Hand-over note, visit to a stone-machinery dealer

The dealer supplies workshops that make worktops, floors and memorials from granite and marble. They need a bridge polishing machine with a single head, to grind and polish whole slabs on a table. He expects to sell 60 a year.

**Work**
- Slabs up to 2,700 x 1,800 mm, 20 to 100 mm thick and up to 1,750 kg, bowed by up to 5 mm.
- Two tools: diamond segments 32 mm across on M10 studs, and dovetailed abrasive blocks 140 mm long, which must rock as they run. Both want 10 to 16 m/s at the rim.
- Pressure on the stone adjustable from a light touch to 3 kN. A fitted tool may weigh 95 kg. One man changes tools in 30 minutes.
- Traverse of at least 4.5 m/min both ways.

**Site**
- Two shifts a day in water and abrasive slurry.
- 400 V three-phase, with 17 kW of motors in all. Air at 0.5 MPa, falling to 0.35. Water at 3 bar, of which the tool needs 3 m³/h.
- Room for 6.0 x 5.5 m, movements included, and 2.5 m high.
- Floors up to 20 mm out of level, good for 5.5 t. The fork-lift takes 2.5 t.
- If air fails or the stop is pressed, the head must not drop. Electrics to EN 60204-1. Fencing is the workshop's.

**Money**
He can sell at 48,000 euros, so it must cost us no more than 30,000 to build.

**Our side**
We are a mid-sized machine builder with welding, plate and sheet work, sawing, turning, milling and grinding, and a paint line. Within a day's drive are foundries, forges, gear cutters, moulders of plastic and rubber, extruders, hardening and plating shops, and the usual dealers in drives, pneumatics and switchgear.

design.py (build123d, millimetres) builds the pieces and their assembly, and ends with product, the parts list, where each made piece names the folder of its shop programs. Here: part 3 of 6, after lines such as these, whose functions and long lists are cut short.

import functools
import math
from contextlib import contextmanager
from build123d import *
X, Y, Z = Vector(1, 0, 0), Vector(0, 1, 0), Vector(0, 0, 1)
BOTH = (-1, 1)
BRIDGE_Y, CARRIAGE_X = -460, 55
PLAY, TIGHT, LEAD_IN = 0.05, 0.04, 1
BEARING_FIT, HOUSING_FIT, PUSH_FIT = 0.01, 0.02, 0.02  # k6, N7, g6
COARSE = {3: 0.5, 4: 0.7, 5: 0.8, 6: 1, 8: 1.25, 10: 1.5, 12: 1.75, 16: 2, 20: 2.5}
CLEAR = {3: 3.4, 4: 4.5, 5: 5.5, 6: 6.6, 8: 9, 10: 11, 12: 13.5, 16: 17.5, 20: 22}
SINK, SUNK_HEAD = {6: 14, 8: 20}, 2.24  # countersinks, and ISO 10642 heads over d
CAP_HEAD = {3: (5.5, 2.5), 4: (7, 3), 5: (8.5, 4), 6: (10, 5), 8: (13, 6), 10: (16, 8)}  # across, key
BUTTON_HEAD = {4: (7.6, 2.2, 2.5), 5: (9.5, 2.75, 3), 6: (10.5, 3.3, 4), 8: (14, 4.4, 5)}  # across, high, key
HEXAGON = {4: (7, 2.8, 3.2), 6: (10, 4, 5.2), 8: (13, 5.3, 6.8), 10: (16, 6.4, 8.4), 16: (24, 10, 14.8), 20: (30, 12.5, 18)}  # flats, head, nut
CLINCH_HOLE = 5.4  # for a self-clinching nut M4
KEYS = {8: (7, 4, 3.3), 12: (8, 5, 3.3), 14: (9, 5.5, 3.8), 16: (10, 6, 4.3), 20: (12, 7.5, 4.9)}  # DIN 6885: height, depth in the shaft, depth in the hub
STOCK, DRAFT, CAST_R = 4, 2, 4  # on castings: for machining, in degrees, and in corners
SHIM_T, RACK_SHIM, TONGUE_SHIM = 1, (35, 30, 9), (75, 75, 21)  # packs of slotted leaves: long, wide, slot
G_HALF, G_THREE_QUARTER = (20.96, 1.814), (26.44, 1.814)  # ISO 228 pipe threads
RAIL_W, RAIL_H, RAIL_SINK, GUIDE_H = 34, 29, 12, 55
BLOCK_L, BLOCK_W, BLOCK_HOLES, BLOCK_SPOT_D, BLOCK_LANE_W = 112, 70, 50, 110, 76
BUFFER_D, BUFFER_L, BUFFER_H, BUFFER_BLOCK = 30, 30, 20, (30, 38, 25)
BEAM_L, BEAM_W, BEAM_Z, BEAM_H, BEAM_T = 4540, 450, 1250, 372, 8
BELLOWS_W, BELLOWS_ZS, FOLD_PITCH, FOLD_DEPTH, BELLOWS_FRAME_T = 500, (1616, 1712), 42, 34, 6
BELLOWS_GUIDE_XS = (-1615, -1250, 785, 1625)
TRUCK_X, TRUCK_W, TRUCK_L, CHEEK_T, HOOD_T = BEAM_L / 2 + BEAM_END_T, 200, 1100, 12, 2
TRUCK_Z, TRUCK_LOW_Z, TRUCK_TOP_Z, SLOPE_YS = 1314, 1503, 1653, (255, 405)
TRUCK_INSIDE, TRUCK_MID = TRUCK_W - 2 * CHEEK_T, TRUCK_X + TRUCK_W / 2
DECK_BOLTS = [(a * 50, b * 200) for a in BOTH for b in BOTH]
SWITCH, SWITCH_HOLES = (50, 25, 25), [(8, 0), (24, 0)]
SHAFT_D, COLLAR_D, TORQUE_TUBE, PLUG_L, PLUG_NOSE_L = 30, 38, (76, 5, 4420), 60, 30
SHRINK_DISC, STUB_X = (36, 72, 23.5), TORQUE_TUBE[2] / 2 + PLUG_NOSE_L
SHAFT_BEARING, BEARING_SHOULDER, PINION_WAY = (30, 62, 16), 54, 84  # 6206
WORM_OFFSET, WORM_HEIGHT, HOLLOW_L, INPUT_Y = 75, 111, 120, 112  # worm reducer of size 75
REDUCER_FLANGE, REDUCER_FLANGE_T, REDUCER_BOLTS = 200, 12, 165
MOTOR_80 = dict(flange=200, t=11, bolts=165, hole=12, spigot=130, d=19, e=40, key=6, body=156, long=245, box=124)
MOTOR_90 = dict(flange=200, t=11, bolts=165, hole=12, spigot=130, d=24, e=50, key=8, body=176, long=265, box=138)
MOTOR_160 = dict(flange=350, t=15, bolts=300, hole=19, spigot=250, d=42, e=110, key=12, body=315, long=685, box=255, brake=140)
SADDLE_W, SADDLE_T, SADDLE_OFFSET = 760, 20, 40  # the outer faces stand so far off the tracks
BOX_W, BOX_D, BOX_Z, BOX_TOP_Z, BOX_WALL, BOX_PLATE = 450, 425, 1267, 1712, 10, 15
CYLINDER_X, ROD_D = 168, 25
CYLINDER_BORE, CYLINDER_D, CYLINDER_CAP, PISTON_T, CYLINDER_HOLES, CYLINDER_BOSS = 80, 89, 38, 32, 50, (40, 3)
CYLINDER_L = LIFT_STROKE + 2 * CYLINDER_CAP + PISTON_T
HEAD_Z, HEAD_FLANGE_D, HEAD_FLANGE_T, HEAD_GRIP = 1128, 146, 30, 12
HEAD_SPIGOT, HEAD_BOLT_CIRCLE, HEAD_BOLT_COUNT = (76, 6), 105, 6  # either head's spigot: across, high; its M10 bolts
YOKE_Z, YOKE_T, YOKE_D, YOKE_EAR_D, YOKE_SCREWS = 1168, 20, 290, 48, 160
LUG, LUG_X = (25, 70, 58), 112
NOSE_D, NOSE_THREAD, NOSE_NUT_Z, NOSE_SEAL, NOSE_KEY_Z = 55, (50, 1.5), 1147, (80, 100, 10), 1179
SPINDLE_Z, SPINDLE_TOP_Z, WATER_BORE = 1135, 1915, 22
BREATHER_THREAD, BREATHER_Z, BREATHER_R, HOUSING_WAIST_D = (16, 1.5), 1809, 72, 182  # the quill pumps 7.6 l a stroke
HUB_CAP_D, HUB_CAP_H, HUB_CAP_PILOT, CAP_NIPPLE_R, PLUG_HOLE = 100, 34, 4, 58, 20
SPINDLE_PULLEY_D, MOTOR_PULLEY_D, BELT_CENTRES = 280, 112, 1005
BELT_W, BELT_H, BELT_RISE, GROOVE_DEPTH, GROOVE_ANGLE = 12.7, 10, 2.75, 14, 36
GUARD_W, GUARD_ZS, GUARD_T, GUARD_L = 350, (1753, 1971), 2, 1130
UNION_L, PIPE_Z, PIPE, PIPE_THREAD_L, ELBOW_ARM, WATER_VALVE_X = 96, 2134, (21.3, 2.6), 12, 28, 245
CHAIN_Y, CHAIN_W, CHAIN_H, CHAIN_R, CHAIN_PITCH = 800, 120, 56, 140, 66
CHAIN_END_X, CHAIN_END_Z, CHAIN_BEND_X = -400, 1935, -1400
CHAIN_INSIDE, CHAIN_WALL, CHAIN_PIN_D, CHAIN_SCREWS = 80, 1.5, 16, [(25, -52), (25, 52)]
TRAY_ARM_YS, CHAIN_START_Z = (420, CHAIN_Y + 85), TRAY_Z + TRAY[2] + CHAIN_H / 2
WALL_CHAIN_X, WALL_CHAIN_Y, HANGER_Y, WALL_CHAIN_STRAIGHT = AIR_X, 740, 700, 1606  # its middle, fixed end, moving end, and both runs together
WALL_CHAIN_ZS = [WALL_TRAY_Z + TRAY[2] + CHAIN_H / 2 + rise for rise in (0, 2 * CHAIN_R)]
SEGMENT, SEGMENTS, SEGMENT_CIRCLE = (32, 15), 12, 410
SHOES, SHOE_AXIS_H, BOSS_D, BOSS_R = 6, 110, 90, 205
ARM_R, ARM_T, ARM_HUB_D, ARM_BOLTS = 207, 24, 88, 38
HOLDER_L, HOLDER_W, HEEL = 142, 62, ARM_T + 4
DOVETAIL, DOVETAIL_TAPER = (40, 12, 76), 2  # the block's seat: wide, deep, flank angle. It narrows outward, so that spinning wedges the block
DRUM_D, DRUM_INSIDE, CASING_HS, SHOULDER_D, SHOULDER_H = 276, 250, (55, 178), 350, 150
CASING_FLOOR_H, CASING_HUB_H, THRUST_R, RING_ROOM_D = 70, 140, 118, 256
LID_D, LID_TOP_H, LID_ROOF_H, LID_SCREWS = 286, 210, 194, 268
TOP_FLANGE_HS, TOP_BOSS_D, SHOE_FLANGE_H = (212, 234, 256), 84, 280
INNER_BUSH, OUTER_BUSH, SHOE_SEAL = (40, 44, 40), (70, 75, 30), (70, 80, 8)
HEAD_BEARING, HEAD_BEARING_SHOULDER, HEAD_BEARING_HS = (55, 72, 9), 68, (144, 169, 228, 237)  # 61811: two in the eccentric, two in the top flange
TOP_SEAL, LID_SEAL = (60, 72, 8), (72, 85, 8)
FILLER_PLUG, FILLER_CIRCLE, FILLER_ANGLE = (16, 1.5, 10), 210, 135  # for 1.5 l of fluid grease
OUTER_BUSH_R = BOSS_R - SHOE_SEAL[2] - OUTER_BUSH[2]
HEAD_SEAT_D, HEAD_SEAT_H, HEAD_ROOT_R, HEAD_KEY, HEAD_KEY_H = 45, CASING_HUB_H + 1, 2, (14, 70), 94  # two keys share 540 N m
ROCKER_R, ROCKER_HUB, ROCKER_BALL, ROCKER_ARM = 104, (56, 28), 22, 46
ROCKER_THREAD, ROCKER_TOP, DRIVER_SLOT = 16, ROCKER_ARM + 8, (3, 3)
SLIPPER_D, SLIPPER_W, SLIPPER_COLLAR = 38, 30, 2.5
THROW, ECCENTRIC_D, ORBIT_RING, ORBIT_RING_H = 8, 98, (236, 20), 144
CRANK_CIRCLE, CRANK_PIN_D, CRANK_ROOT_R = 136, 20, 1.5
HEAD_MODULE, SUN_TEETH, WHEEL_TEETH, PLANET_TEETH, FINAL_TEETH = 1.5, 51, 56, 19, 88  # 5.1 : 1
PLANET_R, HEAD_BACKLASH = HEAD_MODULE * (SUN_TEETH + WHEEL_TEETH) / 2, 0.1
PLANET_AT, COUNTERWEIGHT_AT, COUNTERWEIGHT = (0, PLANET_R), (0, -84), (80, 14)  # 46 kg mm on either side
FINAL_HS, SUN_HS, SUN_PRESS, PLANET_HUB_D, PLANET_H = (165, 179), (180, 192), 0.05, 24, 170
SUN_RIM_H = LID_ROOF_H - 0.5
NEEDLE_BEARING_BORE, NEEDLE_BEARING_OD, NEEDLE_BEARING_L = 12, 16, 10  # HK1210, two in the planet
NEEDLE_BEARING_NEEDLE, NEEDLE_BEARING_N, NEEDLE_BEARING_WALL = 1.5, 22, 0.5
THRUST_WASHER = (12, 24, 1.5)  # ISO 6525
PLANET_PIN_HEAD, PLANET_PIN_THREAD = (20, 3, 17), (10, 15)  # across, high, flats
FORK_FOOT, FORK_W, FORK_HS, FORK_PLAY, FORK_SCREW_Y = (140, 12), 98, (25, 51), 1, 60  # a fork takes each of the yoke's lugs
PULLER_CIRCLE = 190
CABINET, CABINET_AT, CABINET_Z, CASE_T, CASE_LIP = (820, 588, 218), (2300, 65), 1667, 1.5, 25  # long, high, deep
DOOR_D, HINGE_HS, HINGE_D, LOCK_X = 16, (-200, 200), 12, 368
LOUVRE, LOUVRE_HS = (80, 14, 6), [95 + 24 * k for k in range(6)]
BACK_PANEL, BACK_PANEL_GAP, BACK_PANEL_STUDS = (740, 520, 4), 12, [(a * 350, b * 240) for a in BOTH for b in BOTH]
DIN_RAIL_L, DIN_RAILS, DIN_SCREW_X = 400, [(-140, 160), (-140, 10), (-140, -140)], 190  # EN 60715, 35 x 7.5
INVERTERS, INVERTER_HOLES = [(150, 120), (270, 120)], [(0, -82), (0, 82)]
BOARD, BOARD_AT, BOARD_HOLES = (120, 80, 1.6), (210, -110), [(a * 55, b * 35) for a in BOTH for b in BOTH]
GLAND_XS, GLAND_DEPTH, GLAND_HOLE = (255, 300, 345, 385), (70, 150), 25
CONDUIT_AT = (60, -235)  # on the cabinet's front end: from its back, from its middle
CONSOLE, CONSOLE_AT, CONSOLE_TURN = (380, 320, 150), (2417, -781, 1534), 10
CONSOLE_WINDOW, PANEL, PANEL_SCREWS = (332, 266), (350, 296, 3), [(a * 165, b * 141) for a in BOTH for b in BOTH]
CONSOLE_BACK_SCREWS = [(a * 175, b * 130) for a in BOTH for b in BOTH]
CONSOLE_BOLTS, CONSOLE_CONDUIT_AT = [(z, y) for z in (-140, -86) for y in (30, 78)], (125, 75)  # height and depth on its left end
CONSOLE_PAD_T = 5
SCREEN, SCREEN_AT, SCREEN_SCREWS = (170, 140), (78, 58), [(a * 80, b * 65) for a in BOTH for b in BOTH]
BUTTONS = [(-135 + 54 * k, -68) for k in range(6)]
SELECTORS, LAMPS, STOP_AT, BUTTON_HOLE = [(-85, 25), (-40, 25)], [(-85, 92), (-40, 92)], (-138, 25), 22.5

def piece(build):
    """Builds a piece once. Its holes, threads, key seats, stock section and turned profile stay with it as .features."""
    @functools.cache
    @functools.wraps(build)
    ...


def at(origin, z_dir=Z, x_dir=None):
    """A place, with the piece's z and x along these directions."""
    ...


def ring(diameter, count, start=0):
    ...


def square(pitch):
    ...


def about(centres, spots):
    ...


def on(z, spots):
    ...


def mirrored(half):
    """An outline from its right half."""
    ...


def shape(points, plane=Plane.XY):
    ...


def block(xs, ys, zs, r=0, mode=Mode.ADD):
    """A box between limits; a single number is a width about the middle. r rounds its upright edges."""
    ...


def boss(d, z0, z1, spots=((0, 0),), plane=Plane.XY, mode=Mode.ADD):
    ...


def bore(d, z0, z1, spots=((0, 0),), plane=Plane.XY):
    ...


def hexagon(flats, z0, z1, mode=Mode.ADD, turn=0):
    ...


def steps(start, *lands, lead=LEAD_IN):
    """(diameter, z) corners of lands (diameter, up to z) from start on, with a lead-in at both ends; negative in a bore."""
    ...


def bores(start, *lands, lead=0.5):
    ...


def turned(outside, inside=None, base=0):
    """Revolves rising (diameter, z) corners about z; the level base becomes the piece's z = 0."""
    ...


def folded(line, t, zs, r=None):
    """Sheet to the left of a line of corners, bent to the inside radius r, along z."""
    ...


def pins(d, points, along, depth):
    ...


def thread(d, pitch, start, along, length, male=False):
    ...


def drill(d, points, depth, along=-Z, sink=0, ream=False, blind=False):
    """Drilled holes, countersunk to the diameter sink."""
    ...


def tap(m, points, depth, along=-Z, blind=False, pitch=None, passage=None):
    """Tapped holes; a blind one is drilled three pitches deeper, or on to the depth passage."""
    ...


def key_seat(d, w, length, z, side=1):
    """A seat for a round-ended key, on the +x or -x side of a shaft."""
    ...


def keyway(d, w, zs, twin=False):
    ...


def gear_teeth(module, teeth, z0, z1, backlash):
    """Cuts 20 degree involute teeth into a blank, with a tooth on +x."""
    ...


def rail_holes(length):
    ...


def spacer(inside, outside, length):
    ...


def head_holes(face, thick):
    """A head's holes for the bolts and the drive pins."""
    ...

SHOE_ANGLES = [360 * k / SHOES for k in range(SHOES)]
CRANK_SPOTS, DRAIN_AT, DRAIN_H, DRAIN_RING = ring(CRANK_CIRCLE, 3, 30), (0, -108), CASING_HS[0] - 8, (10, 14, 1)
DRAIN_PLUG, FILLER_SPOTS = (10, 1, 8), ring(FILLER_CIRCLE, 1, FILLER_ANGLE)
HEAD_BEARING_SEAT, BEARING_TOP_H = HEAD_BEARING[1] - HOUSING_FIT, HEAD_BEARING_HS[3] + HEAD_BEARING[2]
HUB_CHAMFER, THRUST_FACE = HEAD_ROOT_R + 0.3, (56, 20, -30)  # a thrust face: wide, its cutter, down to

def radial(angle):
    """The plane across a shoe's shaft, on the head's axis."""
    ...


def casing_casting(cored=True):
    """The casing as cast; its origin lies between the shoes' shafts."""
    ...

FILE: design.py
def casing_hollow():
    top, floor, hub = (h - SHOE_AXIS_H for h in (CASING_HS[1], CASING_FLOOR_H, CASING_HUB_H))
    room = DRUM_INSIDE / 2
    with BuildPart() as hollow:
        revolve(shape([(0, floor), (room - 8, floor), (room - 2, floor + 6), (room, top + STOCK), (0, top + STOCK)], Plane.XZ), Axis.Z)
        with BuildSketch(Plane.XY.offset(floor)):  # a thrust pad for each shaft
            with PolarLocations(THRUST_R - STOCK + 9, SHOES):
                Rectangle(20, 112)
        extrude(amount=hub - floor, taper=DRAFT, mode=Mode.SUBTRACT)
        with BuildSketch(Plane.XY.offset(floor)) as lobes:  # the hub, with a lobe for each crank
            with PolarLocations(CRANK_CIRCLE / 4, 3, 30):
                SlotCenterToCenter(CRANK_CIRCLE / 2, INNER_BUSH[1] + 18)
            fillet(lobes.vertices().sort_by_distance((0, 0))[:3], 60)
        extrude(amount=hub + STOCK - floor, taper=DRAFT, mode=Mode.SUBTRACT)
    return hollow.part


@piece
def make_head_casing():
    low, top, hub = (h - SHOE_AXIS_H for h in (*CASING_HS, CASING_HUB_H))
    with BuildPart() as casing:
        add(casing_casting())
        bore(SHOULDER_D, top, top + STOCK)
        bore(150, low - STOCK, low)
        bore(40, DRAIN_H - SHOE_AXIS_H - STOCK, DRAIN_H - SHOE_AXIS_H, [DRAIN_AT])
        with BuildSketch(Plane.XY.offset(THRUST_FACE[2])):
            with PolarLocations(THRUST_R - THRUST_FACE[1] / 2, SHOES):
                SlotCenterToCenter(*THRUST_FACE[:2], rotation=90)
        extrude(amount=top, mode=Mode.SUBTRACT)
        bore(RING_ROOM_D, hub, top)
        bore(HEAD_SEAT_D, low, hub)
        with Locations((0, 0, hub - HUB_CHAMFER / 2)):
            Cone(HEAD_SEAT_D / 2, HEAD_SEAT_D / 2 + HUB_CHAMFER, HUB_CHAMFER, mode=Mode.SUBTRACT)
        keyway(HEAD_SEAT_D, HEAD_KEY[0], (low, hub), twin=True)
        bore(INNER_BUSH[1], hub - INNER_BUSH[2], hub, CRANK_SPOTS)
        for angle in SHOE_ANGLES:
            bore(BOSS_D + 2, BOSS_R, BOSS_R + STOCK, plane=radial(angle))
            bore(INNER_BUSH[1], THRUST_R - 1, BOSS_R, plane=radial(angle))
            bore(OUTER_BUSH[1], OUTER_BUSH_R, BOSS_R, plane=radial(angle))
            bore(SHOE_SEAL[1], BOSS_R - SHOE_SEAL[2], BOSS_R, plane=radial(angle))
        tap(6, on(top, ring(LID_SCREWS, 6, 30)), 15, blind=True)
        tap(DRAIN_PLUG[0], [(*DRAIN_AT, DRAIN_H - SHOE_AXIS_H)], CASING_FLOOR_H - DRAIN_H, Z, pitch=DRAIN_PLUG[1])
    return casing.part


@piece
def make_head_lid():
    base = CASING_HS[1]
    with BuildPart() as lid:
        turned(steps(base - 3, (RING_ROOM_D - 0.2, base), (LID_D, LID_TOP_H), lead=0.5),
               bores(base - 3, (RING_ROOM_D - 5, LID_ROOF_H), (LID_SEAL[0] + 2, LID_TOP_H - LID_SEAL[2]), (LID_SEAL[1], LID_TOP_H)), base)
        drill(CLEAR[6], on(LID_TOP_H - base, ring(LID_SCREWS, 6, 30)), LID_TOP_H - base, sink=SINK[6])
        tap(PLANET_PIN_THREAD[0], on(LID_TOP_H - base, [PLANET_AT]), LID_TOP_H - LID_ROOF_H)
        tap(FILLER_PLUG[0], on(LID_TOP_H - base, FILLER_SPOTS), LID_TOP_H - LID_ROOF_H, pitch=FILLER_PLUG[1])
        tap(8, on(LID_TOP_H - base, [COUNTERWEIGHT_AT]), LID_TOP_H - LID_ROOF_H)
    return lid.part


@piece
def make_counterweight():
    """Hangs under the lid, opposite the planet."""
    d, t = COUNTERWEIGHT
    piece.features["section"] = {"type": "round", "d": d}
    with BuildPart() as weight:
        boss(d, 0, t)
        drill(CLEAR[8], [(0, 0, t)], t, sink=SINK[8])
    return weight.part


FORK_SCREWS = [(a * LUG_X, b * FORK_SCREW_Y) for a in BOTH for b in BOTH]


@piece
def make_top_flange():
    low, rim, top = TOP_FLANGE_HS
    with BuildPart() as flange:
        turned(steps(low, (LID_D, rim), (TOP_BOSS_D, top)),
               bores(low, (HEAD_BEARING_SEAT, BEARING_TOP_H), (HEAD_BEARING_SHOULDER, top - TOP_SEAL[2]), (TOP_SEAL[1], top)), low)
        tap(8, on(rim - low, FORK_SCREWS), rim - low)
        drill(SINK[6], on(rim - low, ring(LID_SCREWS, 1, 90)), rim - low)  # turned over each of the lid's screws, it lets them out
        drill(FILLER_PLUG[0] + 4, on(rim - low, FILLER_SPOTS), rim - low)  # the way to the filler plug
        tap(8, on(rim - low, ring(PULLER_CIRCLE, 2, 60)), rim - low)  # to jack the flange off its gear
    return flange.part


@piece
def make_reaction_fork():
    (foot_w, foot_h), (floor, top), gap, t = FORK_FOOT, FORK_HS, LUG[1] + FORK_PLAY, LUG[0]
    with BuildPart() as fork:
        with BuildSketch() as outline:
            add(shape(mirrored([(foot_w / 2, 0), (foot_w / 2, foot_h), (FORK_W / 2, foot_h), (FORK_W / 2, top), (gap / 2, top), (gap / 2, floor)])))
            fillet(outline.vertices().filter_by_position(Axis.Y, foot_h - 1, top + 1), 3)
        extrude(amount=t)
        drill(CLEAR[8], [(s * FORK_SCREW_Y, 0, t / 2) for s in BOTH], foot_h, Y)
    return fork.part


HEAD_CAP = (130, 8)
HEAD_SHAFT_DS = (HEAD_SEAT_D + 2 * BEARING_FIT, HEAD_BEARING[0] + BEARING_FIT, TOP_SEAL[0])  # seats of the casing and the bearings, seal track


@piece
def make_head_shaft():
    """Its nut clamps casing, spacers and inner rings against the shoulder under the seal track."""
    nut, (spigot_d, spigot_h), (seat, journal, track) = CASING_HS[0] - HEAD_CAP[1], HEAD_SPIGOT, HEAD_SHAFT_DS
    with BuildPart() as shaft:
        turned(steps(nut - 13, (HEAD_SEAT_D - 0.04, nut), (HEAD_SEAT_D - 3, nut + 4), (seat, HEAD_SEAT_H), (journal, BEARING_TOP_H),
                     (track, SHOE_FLANGE_H - HEAD_GRIP), (HEAD_FLANGE_D, SHOE_FLANGE_H), (spigot_d - PLAY, SHOE_FLANGE_H + spigot_h)),
               bores(nut - 13, (WATER_BORE, SHOE_FLANGE_H + spigot_h), lead=0), HEAD_SEAT_H)
        fillet([e for e in shaft.edges().filter_by(GeomType.CIRCLE) if abs(e.arc_center.Z) + abs(e.radius - seat / 2) < 0.01], HEAD_ROOT_R)
        thread(HEAD_SEAT_D, 1.5, (0, 0, nut - 13 - HEAD_SEAT_H), Z, 13, male=True)
        for side in BOTH:
            key_seat(HEAD_SEAT_D, *HEAD_KEY, HEAD_KEY_H - HEAD_SEAT_H, side)
        head_holes(SHOE_FLANGE_H - HEAD_SEAT_H, HEAD_GRIP)
    return shaft.part


def head_spacer(low, high):
    return spacer(HEAD_BEARING[0], TOP_SEAL[0] + 1, high - low)


@piece
def make_lower_head_spacer():
    return head_spacer(CASING_HUB_H, HEAD_BEARING_HS[0])


@piece
def make_middle_head_spacer():
    return head_spacer(HEAD_BEARING_HS[0] + HEAD_BEARING[2], HEAD_BEARING_HS[1])


@piece
def make_upper_head_spacer():
    return head_spacer(HEAD_BEARING_HS[1] + HEAD_BEARING[2], HEAD_BEARING_HS[2])


@piece
def make_head_cap():
    with BuildPart() as cap:
        boss(HEAD_CAP[0], 0, HEAD_CAP[1])
        bore(HEAD_SEAT_D + 0.5, 0, HEAD_CAP[1])
    return cap.part


def tip_d(teeth):
    return HEAD_MODULE * (teeth + 2)


@piece
def make_fixed_gear():
    """Pressed into the top flange, up to the outer rings of its bearings. Its rim is captive under the lid."""
    low, high, top = SUN_HS[0], SUN_RIM_H, HEAD_BEARING_HS[2]
    with BuildPart() as gear:
        turned(steps(low, (tip_d(SUN_TEETH), high), (LID_SEAL[0] + SUN_PRESS, top), lead=0.5),
               bores(low, (TOP_SEAL[0] + 2.5, top - 2), (HEAD_BEARING_SHOULDER, top), lead=0), low)
        gear_teeth(HEAD_MODULE, SUN_TEETH, 0, high - low, HEAD_BACKLASH)
    return gear.part


@piece
def make_planet_wheel():
    wide = SUN_HS[1] - SUN_HS[0]
    with BuildPart() as gear:
        turned(steps(0, (tip_d(WHEEL_TEETH), wide), lead=0.5), bores(0, (PLANET_HUB_D, wide)))
        gear_teeth(HEAD_MODULE, WHEEL_TEETH, 0, wide, HEAD_BACKLASH)
    return gear.part


@piece
def make_planet_pinion():
    low, top = PLANET_H, LID_ROOF_H - THRUST_WASHER[2] - 0.2
    with BuildPart() as gear:
        turned(steps(low, (tip_d(PLANET_TEETH), SUN_HS[0]), (PLANET_HUB_D + TIGHT, top), lead=0.5), bores(low, (NEEDLE_BEARING_OD - HOUSING_FIT, top)), SUN_HS[0])
        gear_teeth(HEAD_MODULE, PLANET_TEETH, low - SUN_HS[0], 0, HEAD_BACKLASH)
    return gear.part


PLANET_PIN_D, PLANET_PIN_L = NEEDLE_BEARING_BORE - BEARING_FIT, LID_ROOF_H - PLANET_H + THRUST_WASHER[2] + 0.1


@piece
def make_planet_pin():
    """Screwed into the lid; the needles run on its hardened and ground shank."""
    (head_d, head_h, flats), (m, long) = PLANET_PIN_HEAD, PLANET_PIN_THREAD
    with BuildPart() as pin:
        turned(steps(-long, (m, -3), (m - 2.2, 0), (PLANET_PIN_D, PLANET_PIN_L), (head_d, PLANET_PIN_L + head_h)))
        thread(m, COARSE[m], (0, 0, -long), Z, long - 3, male=True)
        for s in BOTH:
            block((s * flats / 2, s * head_d), head_d, (PLANET_PIN_L, PLANET_PIN_L + head_h), mode=Mode.SUBTRACT)
    return pin.part


@piece
def make_eccentric_gear():
    low, (start, end), (lower, upper) = ORBIT_RING_H - 1, FINAL_HS, HEAD_BEARING_HS[:2]
    with BuildPart() as gear:
        turned(steps(low, (ECCENTRIC_D - 2 * THROW - 2, ORBIT_RING_H + 0.5), (ECCENTRIC_D + 2 * THROW + 2, start), (tip_d(FINAL_TEETH), end), lead=0),
               bores(low, (HEAD_BEARING_SEAT, lower + HEAD_BEARING[2]), (HEAD_BEARING_SHOULDER, upper), (HEAD_BEARING_SEAT, end)), start)
        gear_teeth(HEAD_MODULE, FINAL_TEETH, 0, end - start, HEAD_BACKLASH)
        with BuildSketch():
            Circle(ECCENTRIC_D)
            with Locations((THROW, 0)):
                Circle((ECCENTRIC_D - 2 * PLAY) / 2, mode=Mode.SUBTRACT)
        extrude(amount=low - start, mode=Mode.SUBTRACT)
    return gear.part


SLOT_ROOT_R, SLOT_W = ROCKER_R - THROW - 13, SLIPPER_W + 2 * PLAY


@piece
def make_orbit_ring():
    """Circles without turning; the slipper in each slot rocks one shoe."""
    d, t = ORBIT_RING
    with BuildPart() as orbit:
        turned(steps(0, (d, t), lead=0.5), bores(0, (ECCENTRIC_D, t)))
        with BuildSketch():
            with PolarLocations(SLOT_ROOT_R + 20, SHOES):
                SlotCenterToCenter(40, SLOT_W)
        extrude(amount=t, mode=Mode.SUBTRACT)
        drill(CRANK_PIN_D, on(0, CRANK_SPOTS), t, Z, sink=CRANK_PIN_D + 2 * CRANK_ROOT_R, ream=True)
    return orbit.part


@piece
def make_slipper():
    """Its bore bears on the rocker pin's ball along a line, its flats on the ring's slot; its two collars keep it on the ring."""
    half = ORBIT_RING[1] / 2 + PLAY
    end = half + SLIPPER_COLLAR
    with BuildPart() as slipper:
        turned(steps(-end, (SLIPPER_D, end), lead=0.5), bores(-end, (ROCKER_BALL + PLAY, end)))
        for s in BOTH:
            block(SLIPPER_D, (s * SLIPPER_W / 2, s * SLIPPER_D), 2 * half, mode=Mode.SUBTRACT)
    return slipper.part


@piece
def make_idler_crank():
    d, _, long = INNER_BUSH
    with BuildPart() as crank:
        turned(steps(CASING_HUB_H - long - ORBIT_RING_H, (d - PLAY, ORBIT_RING[1]), lead=0.5))
        with BuildSketch():
            Circle(d)
            with Locations((THROW, 0)):
                Circle(CRANK_PIN_D / 2 - PLAY, mode=Mode.SUBTRACT)
        extrude(amount=ORBIT_RING[1], mode=Mode.SUBTRACT)
        fillet(crank.edges().filter_by(GeomType.CIRCLE).group_by(SortBy.RADIUS)[0].sort_by(Axis.Z)[0], CRANK_ROOT_R)
    return crank.part


SHOE_JOURNALS = (INNER_BUSH[0] - PLAY, OUTER_BUSH[0] - PLAY)


@piece
def make_shoe_shaft():
    """Its origin lies under the rocker pin."""
    (inner, outer), shoulder = SHOE_JOURNALS, OUTER_BUSH_R + 0.3
    with BuildPart() as shaft:
        turned([*steps(ROCKER_R - ROCKER_HUB[1] / 2, (inner, shoulder))[:2], (inner, shoulder), *steps(shoulder, (outer, ARM_R))], base=ROCKER_R)
        tap(8, on(ARM_R - ROCKER_R, square(ARM_BOLTS)), 14, blind=True)
        tap(ROCKER_THREAD, [(0, inner / 2, 0)], 24, -Y, blind=True)
    return shaft.part


@piece
def make_thrust_collar():
    d, wide = ROCKER_HUB
    with BuildPart() as collar:
        turned(steps(-wide / 2, (d, THRUST_R - ROCKER_R - 0.1)), bores(-wide / 2, (INNER_BUSH[0], THRUST_R - ROCKER_R - 0.1)))
        drill(ROCKER_THREAD + 0.25, [(0, d / 2, 0)], d / 2, -Y)
    return collar.part


@piece
def make_rocker_pin():
    """Screwed into the shoe's shaft through the thrust collar; its hardened ball lies in the slipper."""
    d, z, m = ROCKER_BALL, ROCKER_ARM, ROCKER_THREAD
    with BuildPart() as pin:
        turned([(m - 3, 0), (m, 1.5), (m, z)])
        with Locations((0, 0, z)):
            Sphere(d / 2)
        block(d, d, (ROCKER_TOP, z + d), mode=Mode.SUBTRACT)
        thread(m, COARSE[m], (0, 0, 0), Z, 21, male=True)
        block(DRIVER_SLOT[0], d, (ROCKER_TOP - DRIVER_SLOT[1], ROCKER_TOP), mode=Mode.SUBTRACT)
    return pin.part

def arm_casting():
    """The shoe arm as cast, parted along x = 0; its origin is on the shaft's end, with y up and z outward."""
    sole, toe, hub = -SHOE_AXIS_H, HEEL - HOLDER_L, ARM_HUB_D / 2
    side = [(4, 0), (4, sole + 36), (toe + 40, sole + 30), (toe, sole + 18), (toe, sole - STOCK),
            (HEEL, sole - STOCK), (HEEL, sole + 22), (ARM_T - 3, sole + 50), (ARM_T - 3, 0)]
    with BuildSketch(Plane.ZY) as outline:
        add(shape(side))
        fillet(outline.vertices().sort_by_distance(side[1])[0], 16)
    faces = shape([(-STOCK, -2 * hub), (ARM_T + STOCK, -2 * hub), (ARM_T + STOCK, 2 * hub), (-STOCK, 2 * hub)], Plane.ZY)
    with BuildPart() as eye:
        boss(2 * hub, -STOCK, ARM_T + STOCK)
        extrude(faces, hub + 1, both=True, taper=DRAFT, mode=Mode.INTERSECT)
    with BuildPart() as arm:
        with BuildSketch() as front:
            add(shape(mirrored([(HOLDER_W / 2, sole - 10), (HOLDER_W / 2, sole + 28), (23, sole + 55), (30, -25)])))
            fillet(front.vertices().group_by(Axis.Y)[2], 40)
        extrude(amount=HOLDER_L, both=True)
        extrude(outline.sketch, hub, both=True, taper=DRAFT, mode=Mode.INTERSECT)
        add(eye.part)
    return arm.part


def seat_half(inward):
    """Half the dovetail's width at its floor, so far in from the heel."""
    return DOVETAIL[0] / 2 + inward * math.tan(math.radians(DOVETAIL_TAPER))


@piece
def make_shoe_arm():
    _, deep, flank = DOVETAIL
    undercut = deep / math.tan(math.radians(flank))
    with BuildPart() as arm:
        add(arm_casting())
        block(ARM_HUB_D, (-SHOE_AXIS_H - STOCK, -SHOE_AXIS_H), 2 * HOLDER_L, mode=Mode.SUBTRACT)
        for zs in ((-STOCK, 0), (ARM_T, ARM_T + STOCK)):
            bore(ARM_HUB_D + 2, *zs)
        ends = [shape(mirrored([(seat_half(inward) - undercut, -SHOE_AXIS_H), (seat_half(inward), deep - SHOE_AXIS_H)]), Plane.XY.offset(HEEL - inward))
                for inward in (-5, HOLDER_L + 5)]
        loft(ends, ruled=True, mode=Mode.SUBTRACT)  # for a 140 Fickert block
        drill(CLEAR[8], on(ARM_T, square(ARM_BOLTS)), ARM_T)
    return arm.part


# ---- Cabinet and button box. Their shells stand along z, with the closed face on y = 0 and the opening toward +y.

def case_shell(long, high, deep):
    folded([(-long / 2 + CASE_LIP, deep), (-long / 2, deep), (-long / 2, 0), (long / 2, 0), (long / 2, deep), (long / 2 - CASE_LIP, deep)], CASE_T, high - 2 * CASE_T)


def case_end(long, _, deep):
    block(long, (0, deep), (0, CASE_T), 2 * CASE_T)


@piece
def make_cabinet_shell():
    long, _, deep = CABINET
    wide, tall, rise = LOUVRE
    with BuildPart() as hood:
        extrude(shape([(-tall / 2, 0), (-tall / 2, rise), (tall / 2, 0), (tall / 2, -CASE_T), (-tall / 2, -CASE_T)], Plane.YZ), wide / 2, both=True)
        extrude(shape(mirrored([(wide / 2, -CASE_T), (wide / 2, 0), (wide / 2 - rise, rise)]), Plane.XZ), tall, both=True, mode=Mode.INTERSECT)
    louvres = [at((s * long / 2, deep / 2 + 15, h), s * X) for s in BOTH for h in LOUVRE_HS]
    with BuildPart() as shell:
        case_shell(*CABINET)
        add([place * hood.part for place in louvres])
        add([place * Pos(0, 0, -CASE_T) * hood.part for place in louvres], mode=Mode.SUBTRACT)
        bore(GLAND_HOLE + 0.5, 0, long, [CONDUIT_AT], Plane.YZ)
    piece.features["louvres"] = [tuple(place.position) for place in louvres]
    return shell.part


@piece
def make_cabinet_roof():
    with BuildPart() as roof:
        case_end(*CABINET)
    return roof.part


CABINET_BOLTS = [(CABINET_AT[1] - y, TRUCK_MID + x - CABINET_AT[0]) for x, y in DECK_BOLTS]
GLANDS = [(-x, y) for x in GLAND_XS for y in GLAND_DEPTH]
CABINET_BASE_T = CABINET_Z - TRUCK_TOP_Z - HOOD_T


@piece
def make_cabinet_floor():
    with BuildPart() as floor:
        case_end(*CABINET)
        bore(CLEAR[8], 0, CASE_T, CABINET_BOLTS)
        bore(GLAND_HOLE + 0.5, 0, CASE_T, GLANDS)
    return floor.part


@piece
def make_cabinet_base():
    with BuildPart() as base:
        block((25 - GLAND_XS[0], CABINET[0] / 2), (0, CABINET[2] - 15), (0, CABINET_BASE_T), 4)
        bore(CLEAR[10], 0, CABINET_BASE_T, CABINET_BOLTS)
    return base.part


@piece
def make_cabinet_door():
    long, high, _ = CABINET
    with BuildPart() as door:
        folded(mirrored([(long / 2, 0), (long / 2, DOOR_D)]), CASE_T, high)
        bore(BUTTON_HOLE, -2 * DOOR_D, 0, [(LOCK_X, 0)], Plane.XZ)
    return door.part


@piece
def make_cabinet_lip():
    """With the shell's own lips it frames the opening, for the gasket."""
    with BuildPart() as lip:
        block(CABINET[0] - 2 * CASE_LIP, CASE_LIP, (0, CASE_T))
    return lip.part


@piece
def make_door_edge():
    with BuildPart() as edge:
        block(CABINET[0] - 2 * CASE_T, (0, DOOR_D - CASE_T), (0, CASE_T), CASE_T)
    return edge.part


DIN_SCREWS = about(DIN_RAILS, [(s * DIN_SCREW_X, 0) for s in BOTH])


@piece
def make_back_panel():
    long, high, t = BACK_PANEL
    with BuildPart() as panel:
        block(long, high, (0, t), 5)
        bore(CLEAR[6], 0, t, BACK_PANEL_STUDS)
        tap(4, on(t, DIN_SCREWS + about(INVERTERS, INVERTER_HOLES)), t)
        tap(3, on(t, about([BOARD_AT], BOARD_HOLES)), t)
    return panel.part


@piece
def make_interface_board():
    with BuildPart() as board:
        block(BOARD[0], BOARD[1], (0, BOARD[2]))
        bore(3.2, 0, BOARD[2], BOARD_HOLES)
    return board.part


@piece
def make_console_shell():
    long, _, deep = CONSOLE
    with BuildPart() as shell:
        case_shell(*CONSOLE)
        with BuildSketch(Plane.XZ):
            RectangleRounded(*CONSOLE_WINDOW, 4)
        extrude(amount=-CASE_T, mode=Mode.SUBTRACT)
        bore(CLEAR[4], -CASE_T, 0, PANEL_SCREWS, Plane.XZ)
        bore(CLEAR[6], -long, 0, [(y, z) for z, y in CONSOLE_BOLTS], Plane.YZ)
        bore(GLAND_HOLE + 0.5, -long, 0, [CONSOLE_CONDUIT_AT[::-1]], Plane.YZ)
        bore(CLINCH_HOLE, -deep, CASE_T - deep, CONSOLE_BACK_SCREWS, Plane.XZ)
    return shell.part


@piece
def make_console_pad():
    """Spreads the bracket's load over the box's left end."""
    _, high, deep = CONSOLE
    with BuildPart() as pad:
        block((10, deep - 10), (5 - high / 2, -25), (0, CONSOLE_PAD_T), 5)
        bore(CLEAR[6], 0, CONSOLE_PAD_T, [(y, z) for z, y in CONSOLE_BOLTS])
    return pad.part


@piece
def make_console_end():
    with BuildPart() as end:
        case_end(*CONSOLE)
    return end.part


@piece
def make_console_back():
    with BuildPart() as back:
        block(CONSOLE[0] - 4, CONSOLE[1], (0, CASE_T), 3)
        bore(CLEAR[4], 0, CASE_T, CONSOLE_BACK_SCREWS)
    return back.part


@piece
def make_console_panel():
    w, h, t = PANEL
    with BuildPart() as panel:
        block(w, h, (0, t), 4)
        bore(BUTTON_HOLE, 0, t, [*BUTTONS, *SELECTORS, *LAMPS, STOP_AT])
        with Locations((*SCREEN_AT, 0)):
            Box(SCREEN[0] - 20, SCREEN[1] - 20, 3 * t, mode=Mode.SUBTRACT)
        bore(CLEAR[3], 0, t, about([SCREEN_AT], SCREEN_SCREWS))
        bore(CLEAR[4], 0, t, PANEL_SCREWS)
    return panel.part


CONSOLE_PLACE = Pos(*CONSOLE_AT) * Rot(0, 0, CONSOLE_TURN - 90)


@piece
def make_console_bracket():
    """Drawn in the button box's own frame: one leg on the truck's outer cheek, the other across its front end, where the box stands clear of it."""
    t, turn, leg = 10, math.radians(CONSOLE_TURN), 95
    end = -CONSOLE[0] / 2 - t
    corner = (TRUCK_X + TRUCK_W - CONSOLE_AT[0] - end * math.sin(turn)) / math.cos(turn)
    heights = [z for z, _ in CONSOLE_BOLTS]
    with BuildPart() as bracket:
        folded([(end - leg * math.cos(turn), corner + leg * math.sin(turn)), (end, corner), (end, -leg)], t, (min(heights) - 20, max(heights) + 20))
        tap(6, [(end, y, z) for z, y in CONSOLE_BOLTS], t, X)
    return bracket.part


# ---- Standard parts

@piece
def make_cap_screw(d, length):
    across, key = CAP_HEAD[d]
    with BuildPart() as screw:
        turned(steps(-length, (d, 0), (across, d), lead=0.4))
        hexagon(key, d / 2, d, Mode.SUBTRACT)
    return screw.part


@piece
def make_button_screw(d, length):
    across, high, key = BUTTON_HEAD[d]
    with BuildPart() as screw:
        turned([(d - 0.8, -length), (d, 0.4 - length), (d, 0), (across, 0), (across, 0.15 * high), (0.85 * across, 0.55 * high), (0.5 * across, high)])
        hexagon(key, 0.4 * high, high, Mode.SUBTRACT)
    return screw.part


@piece
def make_countersunk_screw(d, length):
    with BuildPart() as screw:
        turned([(d - 1.2, -length), (d, 0.6 - length), (d, d * (1 - SUNK_HEAD) / 2), (SUNK_HEAD * d, 0)])
        hexagon(BUTTON_HEAD[d][2], -3, 0, Mode.SUBTRACT)
    return screw.part


@piece
def make_bolt(d, length):
    with BuildPart() as bolt:
        turned([(d - 1.2, -length), (d, 0.6 - length), (d, 0)])
        hexagon(HEXAGON[d][0], 0, HEXAGON[d][1])
    return bolt.part


@piece
def make_set_screw(d, length):
    with BuildPart() as screw:
        turned(steps(-length, (d, 0), lead=0.4))
        hexagon(d / 2, -d / 2, 0, Mode.SUBTRACT)
    return screw.part


@piece
def make_stud(d, length):
    with BuildPart() as stud:
        turned(steps(-length, (d, 0), lead=0.6))
    return stud.part


@piece
def make_dowel(d, length):
    with BuildPart() as pin:
        turned(steps(0, (d, length)))
    return pin.part


@piece
def make_shim(long, wide, slot):
    """A pack of leaves, drawn as one"""
    with BuildPart() as shim:
        with BuildSketch():
            RectangleRounded(long, wide, 2)
            with Locations((long / 2, 0)):
                SlotCenterToCenter(long, slot, mode=Mode.SUBTRACT)
        extrude(amount=SHIM_T)
    return shim.part


@piece
def make_nut(d, pitch=None):
    with BuildPart() as nut:
        hexagon(HEXAGON[d][0], 0, HEXAGON[d][2])
        bore(d, 0, HEXAGON[d][2])
        if pitch:
            thread(d, pitch, (0, 0, 0), Z, HEXAGON[d][2])
    return nut.part


@piece
def make_lock_nut(d):
    flats, _, high = HEXAGON[d]
    with BuildPart() as nut:
        hexagon(flats, 0, high)
        turned([(0.94 * flats, high), (0.8 * flats, high + 0.3 * d)])
        bore(d, 0, high + d)
    return nut.part


@piece
def make_clinch_nut():
    with BuildPart() as nut:
        turned(steps(-0.9, (CLINCH_HOLE, 0), (7.9, 2), lead=0), bores(-0.9, (4, 2), lead=0))
    return nut.part


@piece
def make_ring(inside, outside, wide):
    """A washer, a sealing ring or a wrapped bush. Bushes and seal cases are sold oversize, and are drawn as pressed in"""
    with BuildPart() as washer:
        boss(outside, 0, wide)
        bore(inside, 0, wide)
    return washer.part


@piece
def make_inner_ring(inside, outside, wide):
    with BuildPart() as race:
        turned(steps(0, (inside + 0.32 * (outside - inside), wide), lead=0), bores(0, (inside, wide), lead=0.8))
    return race.part


@piece
def make_outer_ring(inside, outside, wide):
    """With the rolling elements and seals."""
    with BuildPart() as race:
        turned(steps(0, (outside, wide), lead=0.8), bores(0, (inside + 0.32 * (outside - inside) + 0.1, wide), lead=0))
        for z in (0, wide - 0.6):
            bore(inside + 0.72 * (outside - inside), z, z + 0.6)
    return race.part


@piece
def make_lip_seal(inside, outside, wide):
    with BuildPart() as seal:
        revolve(shape([(d / 2, z) for d, z in ((inside + 2, 0), (outside, 0), (outside, wide), (outside - 3, wide), (outside - 3, 2.5),
                                               (inside + 4.5, 2.5), (inside + 4, wide), (inside + 1, wide), (inside - 1.2, wide - 1.5))], Plane.XZ), Axis.Z)
    return seal.part


@piece
def make_o_ring(inside, cord):
    with BuildPart() as seal:
        Torus((inside + cord) / 2, cord / 2)
    return seal.part


@piece
def make_key(w, length):
    with BuildPart() as key:
        with BuildSketch(Plane.YZ):
            SlotOverall(length, w, rotation=90)
        extrude(amount=KEYS[w][0])
    return key.part


@piece
def make_round_nut(d, pitch, across, high):
    with BuildPart() as nut:
        turned(steps(0, (across, high), lead=2), bores(0, (d, high), lead=0))
        with PolarLocations(across / 2, 4):
            Box(5, 6, 2 * high, mode=Mode.SUBTRACT)
        thread(d, pitch, (0, 0, 0), Z, high)
    return nut.part


@piece
def make_nose_nut():
    (d, pitch), high = NOSE_THREAD, 11
    with BuildPart() as nut:
        turned(steps(0, (70, high)), bores(0, (d, high), lead=0))
        bore(5, high - 6, high, ring(60, 4))  # for a pin spanner
        thread(d, pitch, (0, 0, 0), Z, high)
    return nut.part


@piece
def make_circlip(groove, t, wide):
    with BuildPart() as clip:
        boss(groove, 0, t)
        bore(groove - 2 * wide, 0, t, [(wide / 5, 0)])
        block((0, groove), groove / 6, (0, t), mode=Mode.SUBTRACT)
    return clip.part


@piece
def make_needle_bearing_cup():
    with BuildPart() as cup:
        Cylinder(NEEDLE_BEARING_OD / 2, NEEDLE_BEARING_L)
        fillet(cup.edges().filter_by(GeomType.CIRCLE), 0.8 * NEEDLE_BEARING_WALL)  # drawn and rolled over
        Cylinder(NEEDLE_BEARING_OD / 2 - NEEDLE_BEARING_WALL, NEEDLE_BEARING_L - 2 * NEEDLE_BEARING_WALL, mode=Mode.SUBTRACT)
        Cylinder(NEEDLE_BEARING_BORE / 2 + 0.2 * NEEDLE_BEARING_NEEDLE, NEEDLE_BEARING_L, mode=Mode.SUBTRACT)  # the lips keep the cage in
    return Pos(0, 0, NEEDLE_BEARING_L / 2) * cup.part


@piece
def make_needle_bearing_needles():
    middle, room = (NEEDLE_BEARING_BORE + NEEDLE_BEARING_NEEDLE) / 2, NEEDLE_BEARING_L - 2 * NEEDLE_BEARING_WALL
    with BuildPart() as needles:
        Cylinder(middle + 0.25 * NEEDLE_BEARING_NEEDLE, room - 0.2)  # the cage
        Cylinder(middle - 0.2 * NEEDLE_BEARING_NEEDLE, room, mode=Mode.SUBTRACT)
        with PolarLocations(middle, NEEDLE_BEARING_N):
            Cylinder(NEEDLE_BEARING_NEEDLE / 2 - 0.01, room - 0.4 * NEEDLE_BEARING_NEEDLE - 0.6)
    return Pos(0, 0, NEEDLE_BEARING_L / 2) * needles.part


def on_stud(d, high, m, length):
    turned(steps(-length, (m, 0), (d, high)))
    thread(m, COARSE[m], (0, 0, 0), -Z, length, male=True)


NIPPLE, NIPPLE_FORMS = (6, 5.5, 6.5), {"A": (7, 3, 0, 3, 0), "C": (9, 12.5, 90, 8, 4.5)}  # thread, its length, bead; hexagon, its height, the head's lean, level and foot


def screwed_in(m, pitch, length, flats, high, turn=0):
    """A fitting's thread, below z = 0, and its hexagon."""
    boss(m, -length, 0)
    hexagon(flats, 0, high, turn=turn)
    thread(m, pitch, (0, 0, -length), Z, length, male=True)


@piece
def make_grease_nipple(form):
    """DIN 71412, M6; an angled head points to +x."""
    flats, high, lean, z, foot = NIPPLE_FORMS[form]
    m, deep, bead = NIPPLE
    along = Z.rotate(Axis.Y, lean)
    with BuildPart() as fitting:
        screwed_in(m, COARSE[m], deep, flats, high, 30)
        chamfer(fitting.edges().group_by(Axis.Z)[0], 0.6)
        head = [(0, 0), (3, 0), (3, foot), (2.45, foot + 1.4), (2.45, foot + 2.8), (bead / 2, foot + 3.8), (bead / 2, foot + 4.9), (1.6, foot + 7.5), (0, foot + 7.5)]
        revolve(shape(head, Plane(Z * z, Y.cross(along), -Y)), Axis(Z * z, along))
        with Locations(Plane(Z * z + along * (foot + 7.5), Y.cross(along), along)):
            Cylinder(1, 1, mode=Mode.SUBTRACT)
            with Locations((0, 0, -0.9)):
                Sphere(0.9)  # the ball that closes it
        bore(2.5, -deep, z)
    return fitting.part


OIL_FITTING_H = 16


@piece
def make_oil_fitting():
    with BuildPart() as fitting:
        screwed_in(6, COARSE[6], 6, 10, OIL_FITTING_H - 4)
        boss(9, 0, OIL_FITTING_H)
    return fitting.part


@piece
def make_breather():
    with BuildPart() as breather:
        screwed_in(*BREATHER_THREAD, 8, 19, 6)
        turned([(17, 6), (13, 28)])
    return breather.part


@piece
def make_drain_plug():
    (m, pitch, long), collar = DRAIN_PLUG, 3
    with BuildPart() as plug:
        turned(steps(-long, (m, -1.5 * pitch), (m - 1.6 * pitch, 0), (DRAIN_RING[1], collar), lead=0.5))
        hexagon(m, collar, collar + 6)
        thread(m, pitch, (0, 0, -long), Z, long - 1.5 * pitch, male=True)
    return plug.part


@piece
def make_filler_plug():
    """Its thread's taper is left out"""
    m, pitch, long = FILLER_PLUG
    with BuildPart() as plug:
        turned(steps(-long, (m, 0)))
        hexagon(m / 2, -long / 2, 0, Mode.SUBTRACT)
        thread(m, pitch, (0, 0, -long), Z, long, male=True)
    return plug.part


@piece
def make_hole_plug():
    d = PLUG_HOLE
    with BuildPart() as plug:
        turned([(d - 1, -8.7), (d + 0.8, -3.8), (d - 0.1, -GUARD_T), (d - 0.1, 0), (d + 4, 0), (d + 3, 1.5)])
        bore(d - 2.5, -8.7, 0)
        with Locations((0, 0, -5)), PolarLocations(d / 2, 6):  # slots between its fingers
            Box(d / 2, 2, 8.4, mode=Mode.SUBTRACT)
    return plug.part


@piece
def make_shrink_disc():
    inside, outside, wide = SHRINK_DISC
    with BuildPart() as disc:
        turned(steps(0, (outside, wide / 2 - 1.5), (outside - 12, wide / 2 + 1.5), (outside, wide)), bores(0, (inside - TIGHT, wide)))
        with BuildSketch(Plane.XY.offset(wide)):
            with PolarLocations(26, 5):
                RegularPolygon(HEXAGON[6][0] / 2, 6, major_radius=False)
        extrude(amount=HEXAGON[6][1])
    return disc.part


@piece
def make_buffer():
    with BuildPart() as buffer:
        on_stud(BUFFER_D, BUFFER_L, 8, 20)
    return buffer.part


@piece
def make_diamond_segment():
    d, high = SEGMENT
    with BuildPart() as segment:
        on_stud(d, high, 10, 14)
        for s in BOTH:  # flats for a 27 spanner
            block((s * 13.5, s * d), d, (0, 6), mode=Mode.SUBTRACT)
    return segment.part


@piece
def make_standoff():
    with BuildPart() as post:
        hexagon(5.5, 0, 10)
        boss(3, -6, 0)
        thread(3, COARSE[3], (0, 0, 0), -Z, 6, male=True)
        tap(3, [(0, 0, 10)], 7)
    return post.part


@piece
def make_weld_boss():
    with BuildPart() as post:
        boss(24, 0, 1)
        boss(12, 0, BACK_PANEL_GAP)
        tap(6, [(0, 0, BACK_PANEL_GAP)], BACK_PANEL_GAP - 1)
    return post.part


# ---- Bought units

def rail_section(play):
    w, waist = RAIL_W / 2 + play, 12.5 + play
    return shape(mirrored([(w, -play), (w, 13), (waist, 17), (waist, 20), (w, 23), (w, RAIL_H + play)]), Plane.YZ)


@piece
def make_profile_rail(length):
    with BuildPart() as rail:
        extrude(rail_section(0), length / 2, both=True)
        with Locations(*[(x, 0, RAIL_H) for x in rail_holes(length)]):
            CounterBoreHole(CLEAR[8] / 2, 7, RAIL_SINK)
    return rail.part


@piece
def make_guide_block():
    with BuildPart() as slide:
        block(80, BLOCK_W, (7.5, GUIDE_H))
        block(BLOCK_L, BLOCK_W - 2, (7.5, GUIDE_H - 2))  # end caps with wipers
        extrude(rail_section(0.1), BLOCK_L, both=True, mode=Mode.SUBTRACT)
        tap(8, on(GUIDE_H, square(BLOCK_HOLES)), 13)
    return slide.part


def stator_ends(m):
    return round(0.38 * m["body"]) + m.get("brake", 0) - m["long"], -max(38, round(m["body"] / 5)) - m["t"]


def motor_housing(m, encoder):
    body, (cowl, neck) = m["body"], stator_ends(m)
    side = round(0.55 * body)
    with BuildPart() as housing:
        with BuildSketch(Plane.XY.offset(cowl)):
            Circle(0.43 * body)
            with PolarLocations(0.45 * body, 28):
                Rectangle(0.09 * body, 0.02 * body)
        extrude(amount=neck - cowl)
        boss(body, -m["long"], cowl)
        fillet(housing.edges().group_by(Axis.Z)[0], 0.08 * body)
        with BuildSketch(Plane.XY.offset(-m["long"])):  # air grille
            with PolarLocations(0.29 * body, 12):
                Rectangle(0.18 * body, 0.05 * body)
        extrude(amount=6, mode=Mode.SUBTRACT)
        turned(steps(neck, (m["spigot"], -m["t"]), (m["flange"], 0), (m["spigot"], 3.5), lead=0))
        block(side, (0.4 * body, m["box"] - 8), (neck - 10 - side, neck - 10))  # terminal box
        block(side + 6, (m["box"] - 8, m["box"]), (neck - 13 - side, neck - 7))
        if encoder:
            boss(52, -m["long"] - 40, -m["long"])
        if "brake" in m:  # its hand release
            boss(12, -body / 2 - 55, 5 - body / 2, [(0, cowl - m["brake"] / 2)], Plane.XZ)
        bore(m["hole"], -m["t"], 0, ring(m["bolts"], 4, 45))
        bore(m["d"] + 0.1, cowl - 20, 4)
        bore(body / 2 + 1, cowl + 9.8, neck - 9.8)
    return housing.part


def motor_shaft(m):
    (high, deep), (cowl, neck) = KEYS.get(m["key"], (6, 3.5))[:2], stator_ends(m)
    with BuildPart() as shaft:
        turned(steps(cowl - 19, (m["d"], cowl + 10), (m["body"] / 2, neck - 10), (m["d"], m["e"])))
        block((0, m["d"] / 2 - deep + high), m["key"], (5, m["e"] - 5))
    return shaft.part


@piece
def make_bridge_motor():
    return motor_housing(MOTOR_90, encoder=True)


@piece
def make_bridge_motor_shaft():
    return motor_shaft(MOTOR_90)


@piece
def make_carriage_motor():
    return motor_housing(MOTOR_80, encoder=True)


@piece
def make_carriage_motor_shaft():
    return motor_shaft(MOTOR_80)


@piece
def make_main_motor():
    return motor_housing(MOTOR_160, encoder=False)


@piece
def make_main_motor_shaft():
    return motor_shaft(MOTOR_160)


WORM_PLANE = Plane(origin=(-WORM_OFFSET, INPUT_Y, WORM_HEIGHT), x_dir=Z, z_dir=-Y)
WORM_D, WORM_L = 40, 190


@piece
def make_reducer():
    """Output flange on z = 0, motor flange toward +y."""
    low, high = WORM_HEIGHT - 56, WORM_HEIGHT + 56
    with BuildPart() as housing:
        block((-119, 86), 172, (low + 10, high - 10), 14)
        for z in (low + 22, high - 42):  # cooling pockets
            for s in BOTH:
                block((-20, 66), (s * 76, s * 90), (z, z + 20), mode=Mode.SUBTRACT)
        turned(steps(0, (REDUCER_FLANGE, REDUCER_FLANGE_T), (110, low), (136, high), lead=0))
        boss(MOTOR_80["flange"], 0, 12, plane=WORM_PLANE)
        boss(96, 12, INPUT_Y + 92, plane=WORM_PLANE)
        boss(9, INPUT_Y + 92, INPUT_Y + 96, ring(78, 4, 45), WORM_PLANE)  # the end cover's screws
        bore(MOTOR_80["spigot"] + PLAY, 0, 4, plane=WORM_PLANE)
        bore(WORM_D + 0.1, 0, WORM_L + 0.2, plane=WORM_PLANE)
        bore(BEARING_SHOULDER, 0, low)
        bore(45.1, low, high)
        bore(2 * WORM_OFFSET - WORM_D + 6, WORM_HEIGHT - 15.2, WORM_HEIGHT + 15.2)
        bore(CLEAR[10], 0, REDUCER_FLANGE_T, ring(REDUCER_BOLTS, 4, 45))
        tap(10, [tuple(WORM_PLANE.from_local_coords(p)) for p in ring(MOTOR_80["bolts"], 4, 45)], 12, -Y)
    return housing.part


@piece
def make_worm_wheel():
    with BuildPart() as wheel:
        turned(steps(-HOLLOW_L / 2, (45, -15), (2 * WORM_OFFSET - WORM_D - 0.4, 15), (45, HOLLOW_L / 2)), bores(-HOLLOW_L / 2, (SHAFT_D, HOLLOW_L / 2)))
        keyway(SHAFT_D, 8, (-HOLLOW_L / 2, HOLLOW_L / 2))
    return wheel.part


@piece
def make_worm(d, key):
    with BuildPart() as worm:
        boss(WORM_D, 4, WORM_L)
        bore(d, 0, 55)
        block((0, d / 2 + 3.3), key, (0, 55), mode=Mode.SUBTRACT)
    return worm.part


CYLINDER_Z, ROD_SHOULDER_Z, ROD_THREAD_L = BOX_TOP_Z - BOX_PLATE, YOKE_Z + YOKE_T, 44
PORT_D, PORT_OUT = 18, CYLINDER_D / 2 + 18


@piece
def make_lift_cylinder():
    """Hangs from its rear cap, on z = 0."""
    with BuildPart() as barrel:
        boss(CYLINDER_D, -CYLINDER_L, 0)
        for z in (0, CYLINDER_CAP - CYLINDER_L):
            boss(PORT_D, -PORT_OUT, 0, [(0, z - CYLINDER_CAP / 2)], Plane.XZ)  # ports, the lower one with a pilot check valve
        boss(CYLINDER_BOSS[0], -CYLINDER_L - CYLINDER_BOSS[1], -CYLINDER_L)
        block(14, (CYLINDER_BORE / 2, CYLINDER_BORE / 2 + 14), (-CYLINDER_CAP - 36, -CYLINDER_CAP - 8))  # reed switch
        bore(CYLINDER_BORE, CYLINDER_CAP - CYLINDER_L, -CYLINDER_CAP)
        bore(ROD_D + 0.1, -CYLINDER_L - CYLINDER_BOSS[1], -CYLINDER_CAP)
        tap(10, on(0, square(CYLINDER_HOLES)), 22)
    return barrel.part


@piece
def make_piston_rod():
    shoulder = ROD_SHOULDER_Z - CYLINDER_Z
    with BuildPart() as rod:
        turned(steps(shoulder - ROD_THREAD_L, (16, shoulder), (ROD_D, -CYLINDER_CAP - PISTON_T), (CYLINDER_BORE - 0.1, -CYLINDER_CAP)))
        thread(16, 1.5, (0, 0, shoulder), -Z, ROD_THREAD_L, male=True)
    return rod.part


@piece
def make_v_belt():
    big, small = SPINDLE_PULLEY_D / 2, MOTOR_PULLEY_D / 2
    sin = (big - small) / BELT_CENTRES
    cos, low = math.sqrt(1 - sin ** 2), BELT_W / 2 - BELT_H * math.tan(math.radians(GROOVE_ANGLE / 2))
    with BuildPart() as belt:
        with BuildLine() as pitch_line:
            Line((big * cos, big * sin), (small * cos, BELT_CENTRES + small * sin))
            ThreePointArc((small * cos, BELT_CENTRES + small * sin), (0, BELT_CENTRES + small), (-small * cos, BELT_CENTRES + small * sin))
            Line((-small * cos, BELT_CENTRES + small * sin), (-big * cos, big * sin))
            ThreePointArc((-big * cos, big * sin), (0, -big), (big * cos, big * sin))
        section = shape([(BELT_RISE, -BELT_W / 2), (BELT_RISE, BELT_W / 2), (BELT_RISE - BELT_H, low), (BELT_RISE - BELT_H, -low)],
                        Plane(origin=(big * cos, big * sin, 0), x_dir=(cos, sin, 0), z_dir=(-sin, cos, 0)))
        sweep(section, path=pitch_line.wire())
    return belt.part


@piece
def make_union_rotor():
    major, pitch = G_THREE_QUARTER
    with BuildPart() as rotor:
        turned(steps(-12, (major, 0), (30, 25), (38, 45), (30, 55)))
        hexagon(32, 0, 12)
        bore(17, -12, 55)
        thread(major, pitch, (0, 0, 0), -Z, 12, male=True)
    return rotor.part


@piece
def make_rotary_union():
    major, pitch = G_HALF
    with BuildPart() as housing:
        turned([(54, 13), (54, 40), (46, 58), (32, 68), (32, UNION_L)],
               bores(13, (30.1, 24.9), (38.1, 45.1), (30.1, 55.1), (17, UNION_L - PIPE_THREAD_L - 3), (major, UNION_L), lead=0))
        thread(major, pitch, (0, 0, UNION_L), -Z, PIPE_THREAD_L + 3)
    return housing.part


@piece
def make_elbow():
    major, pitch = G_HALF
    with BuildPart() as elbow:
        Sphere(15)
        for along in (-Z, X):
            add(pins(28, [(0, 0, 0)], along, ELBOW_ARM))
        Sphere(9, mode=Mode.SUBTRACT)
        for along in (-Z, X):
            add(pins(16, [(0, 0, 0)], along, ELBOW_ARM), mode=Mode.SUBTRACT)
            add(pins(major, [along * ELBOW_ARM], -along, PIPE_THREAD_L + 3), mode=Mode.SUBTRACT)
            thread(major, pitch, along * ELBOW_ARM, -along, PIPE_THREAD_L + 3)
    return elbow.part


@piece
def make_water_valve():
    """An angle valve, open: outlet toward -x, hose tail below, lever on top."""
    major, pitch = G_HALF
    with BuildPart() as valve:
        boss(32, 0, 48, plane=Plane.YZ)
        boss(22, -45, 0, [(30, 0)])
        boss(10, 0, 21, [(30, 0)])
        block((24, 100), 14, (18, 23), 3)
        bore(16, 0, 40, plane=Plane.YZ)
        bore(15, -45, 0, [(30, 0)])
        bore(major, 0, PIPE_THREAD_L + 3, plane=Plane.YZ)
        thread(major, pitch, (0, 0, 0), X, PIPE_THREAD_L + 3)
    return valve.part


@piece
def make_bellows(side):
    """From the saddle, at x = 0, out to the beam's end, with a plain band at each of its guide frames."""
    start = side * CARRIAGE_X + SADDLE_W / 2
    long, high, t, skin = BEAM_L / 2 - start, BELLOWS_ZS[1] - BELLOWS_ZS[0], BELLOWS_FRAME_T, 1.5
    guides = sorted(side * x - start for x in BELLOWS_GUIDE_XS if side * x > 0)
    crests = []
    for a, b in zip([t, *[g + 8 for g in guides]], [*[g - 8 for g in guides], long - t]):
        halves = 2 * round((b - a) / FOLD_PITCH)
        crests += [(a + (b - a) * k / halves, FOLD_DEPTH * (k % 2)) for k in range(halves + 1)]

    def arch(inset, wide):
        w, h, foot = BELLOWS_W / 2 - inset, high - inset, inset / 2
        return mirrored([(w - wide, h - wide), (w - wide, foot), (w, foot), (w, h)])

    with BuildPart() as bellows:
        add(Solid.make_loft([Wire.make_polygon([(x, y, z) for y, z in arch(inset, skin)]) for x, inset in crests], ruled=True))
        for x in (t, long - t - 1):  # cuffs
            extrude(shape(arch(0, 12), Plane.YZ.offset(x)), 1)
    return bellows.part


def chain_line():
    """The drag chain's middle line in (x, z): along the tray, round the bend, and up to the carriage."""
    low, lean = CHAIN_START_Z, math.radians(16)
    leave = (CHAIN_BEND_X - CHAIN_R * math.sin(lean), low + CHAIN_R * (1 + math.cos(lean)))
    end = (CARRIAGE_X + CHAIN_END_X, CHAIN_END_Z)
    with BuildLine() as line:
        Line((CHAIN_END_X, low), (CHAIN_BEND_X, low))
        ThreePointArc((CHAIN_BEND_X, low), (CHAIN_BEND_X - CHAIN_R, low + CHAIN_R), leave)
        Spline(leave, end, tangents=((math.cos(lean), math.sin(lean)), (1, 0.04)))
    return line.wire()


def wall_chain_line():
    """The wall chain's middle line in (y, z)."""
    (low, high), end = WALL_CHAIN_ZS, BRIDGE_Y + HANGER_Y
    bend = (WALL_CHAIN_Y + end - WALL_CHAIN_STRAIGHT) / 2
    with BuildLine() as line:
        Line((WALL_CHAIN_Y, low), (bend, low))
        ThreePointArc((bend, low), (bend - CHAIN_R, low + CHAIN_R), (bend, high))
        Line((bend, high), (end, high))
    return line.wire()


def drag_chain(line):
    """Its origin is at the fixed end; z runs across it."""
    count = round(line.length / CHAIN_PITCH)
    hinges = [line @ (k / count) - line @ 0 for k in range(count + 1)]
    links = [Location((a + b) / 2, math.degrees(math.atan2((b - a).Y, (b - a).X))) for a, b in zip(hinges, hinges[1:])]
    inside, r, half = CHAIN_INSIDE / 2, CHAIN_H / 2, CHAIN_PITCH / 2
    with BuildPart() as chain:
        for z in (inside, -inside - CHAIN_WALL):
            with BuildSketch(Plane.XY.offset(z)):
                with Locations(*links):
                    Polygon(*mirrored([(half - 5, 4 - r), (half + 14, -r / 3), (half + 14, r / 3), (half - 5, r - 4)]), align=None)
                with Locations(*hinges):
                    Circle(CHAIN_PIN_D / 2, mode=Mode.SUBTRACT)
            extrude(amount=CHAIN_WALL)
        with BuildSketch():  # cross bars
            with Locations(*links):
                with GridLocations(1, CHAIN_H - 10, 1, 2):
                    Rectangle(24, CHAIN_WALL)
        extrude(amount=inside, both=True)
    return chain.part


@piece
def make_drag_chain():
    return drag_chain(chain_line())


@piece
def make_wall_chain():
    return drag_chain(wall_chain_line())


@piece
def make_chain_bracket():
    """Its pins snap into the eyes of the chain's last link."""
    cheek, r = CHAIN_INSIDE / 2 + CHAIN_WALL, CHAIN_H / 2
    with BuildPart() as bracket:
        block((-14, 40), (-r, 3 - r), CHAIN_W)
        for s in BOTH:
            block((-14, 40), (-r, r / 2), (s * cheek, s * (cheek + 3)))
            boss(CHAIN_PIN_D - 0.1, *sorted((s * (cheek - 0.8), s * cheek)))
        drill(CLEAR[6], [(x, -r, y) for x, y in CHAIN_SCREWS], 3, Y)
    return bracket.part


@piece
def make_proximity_switch():
    long, w, h = SWITCH
    with BuildPart() as switch:
        block((0, long), w, (0, h), 3)
        bore(CLEAR[4], 0, h, SWITCH_HOLES)
        bore(8, h - 5, h, SWITCH_HOLES)
    return switch.part


def wall_plate(w, h, holes, m=5):
    block(w, h, (0, 4), 3)
    bore(CLEAR[m], 0, 4, holes)
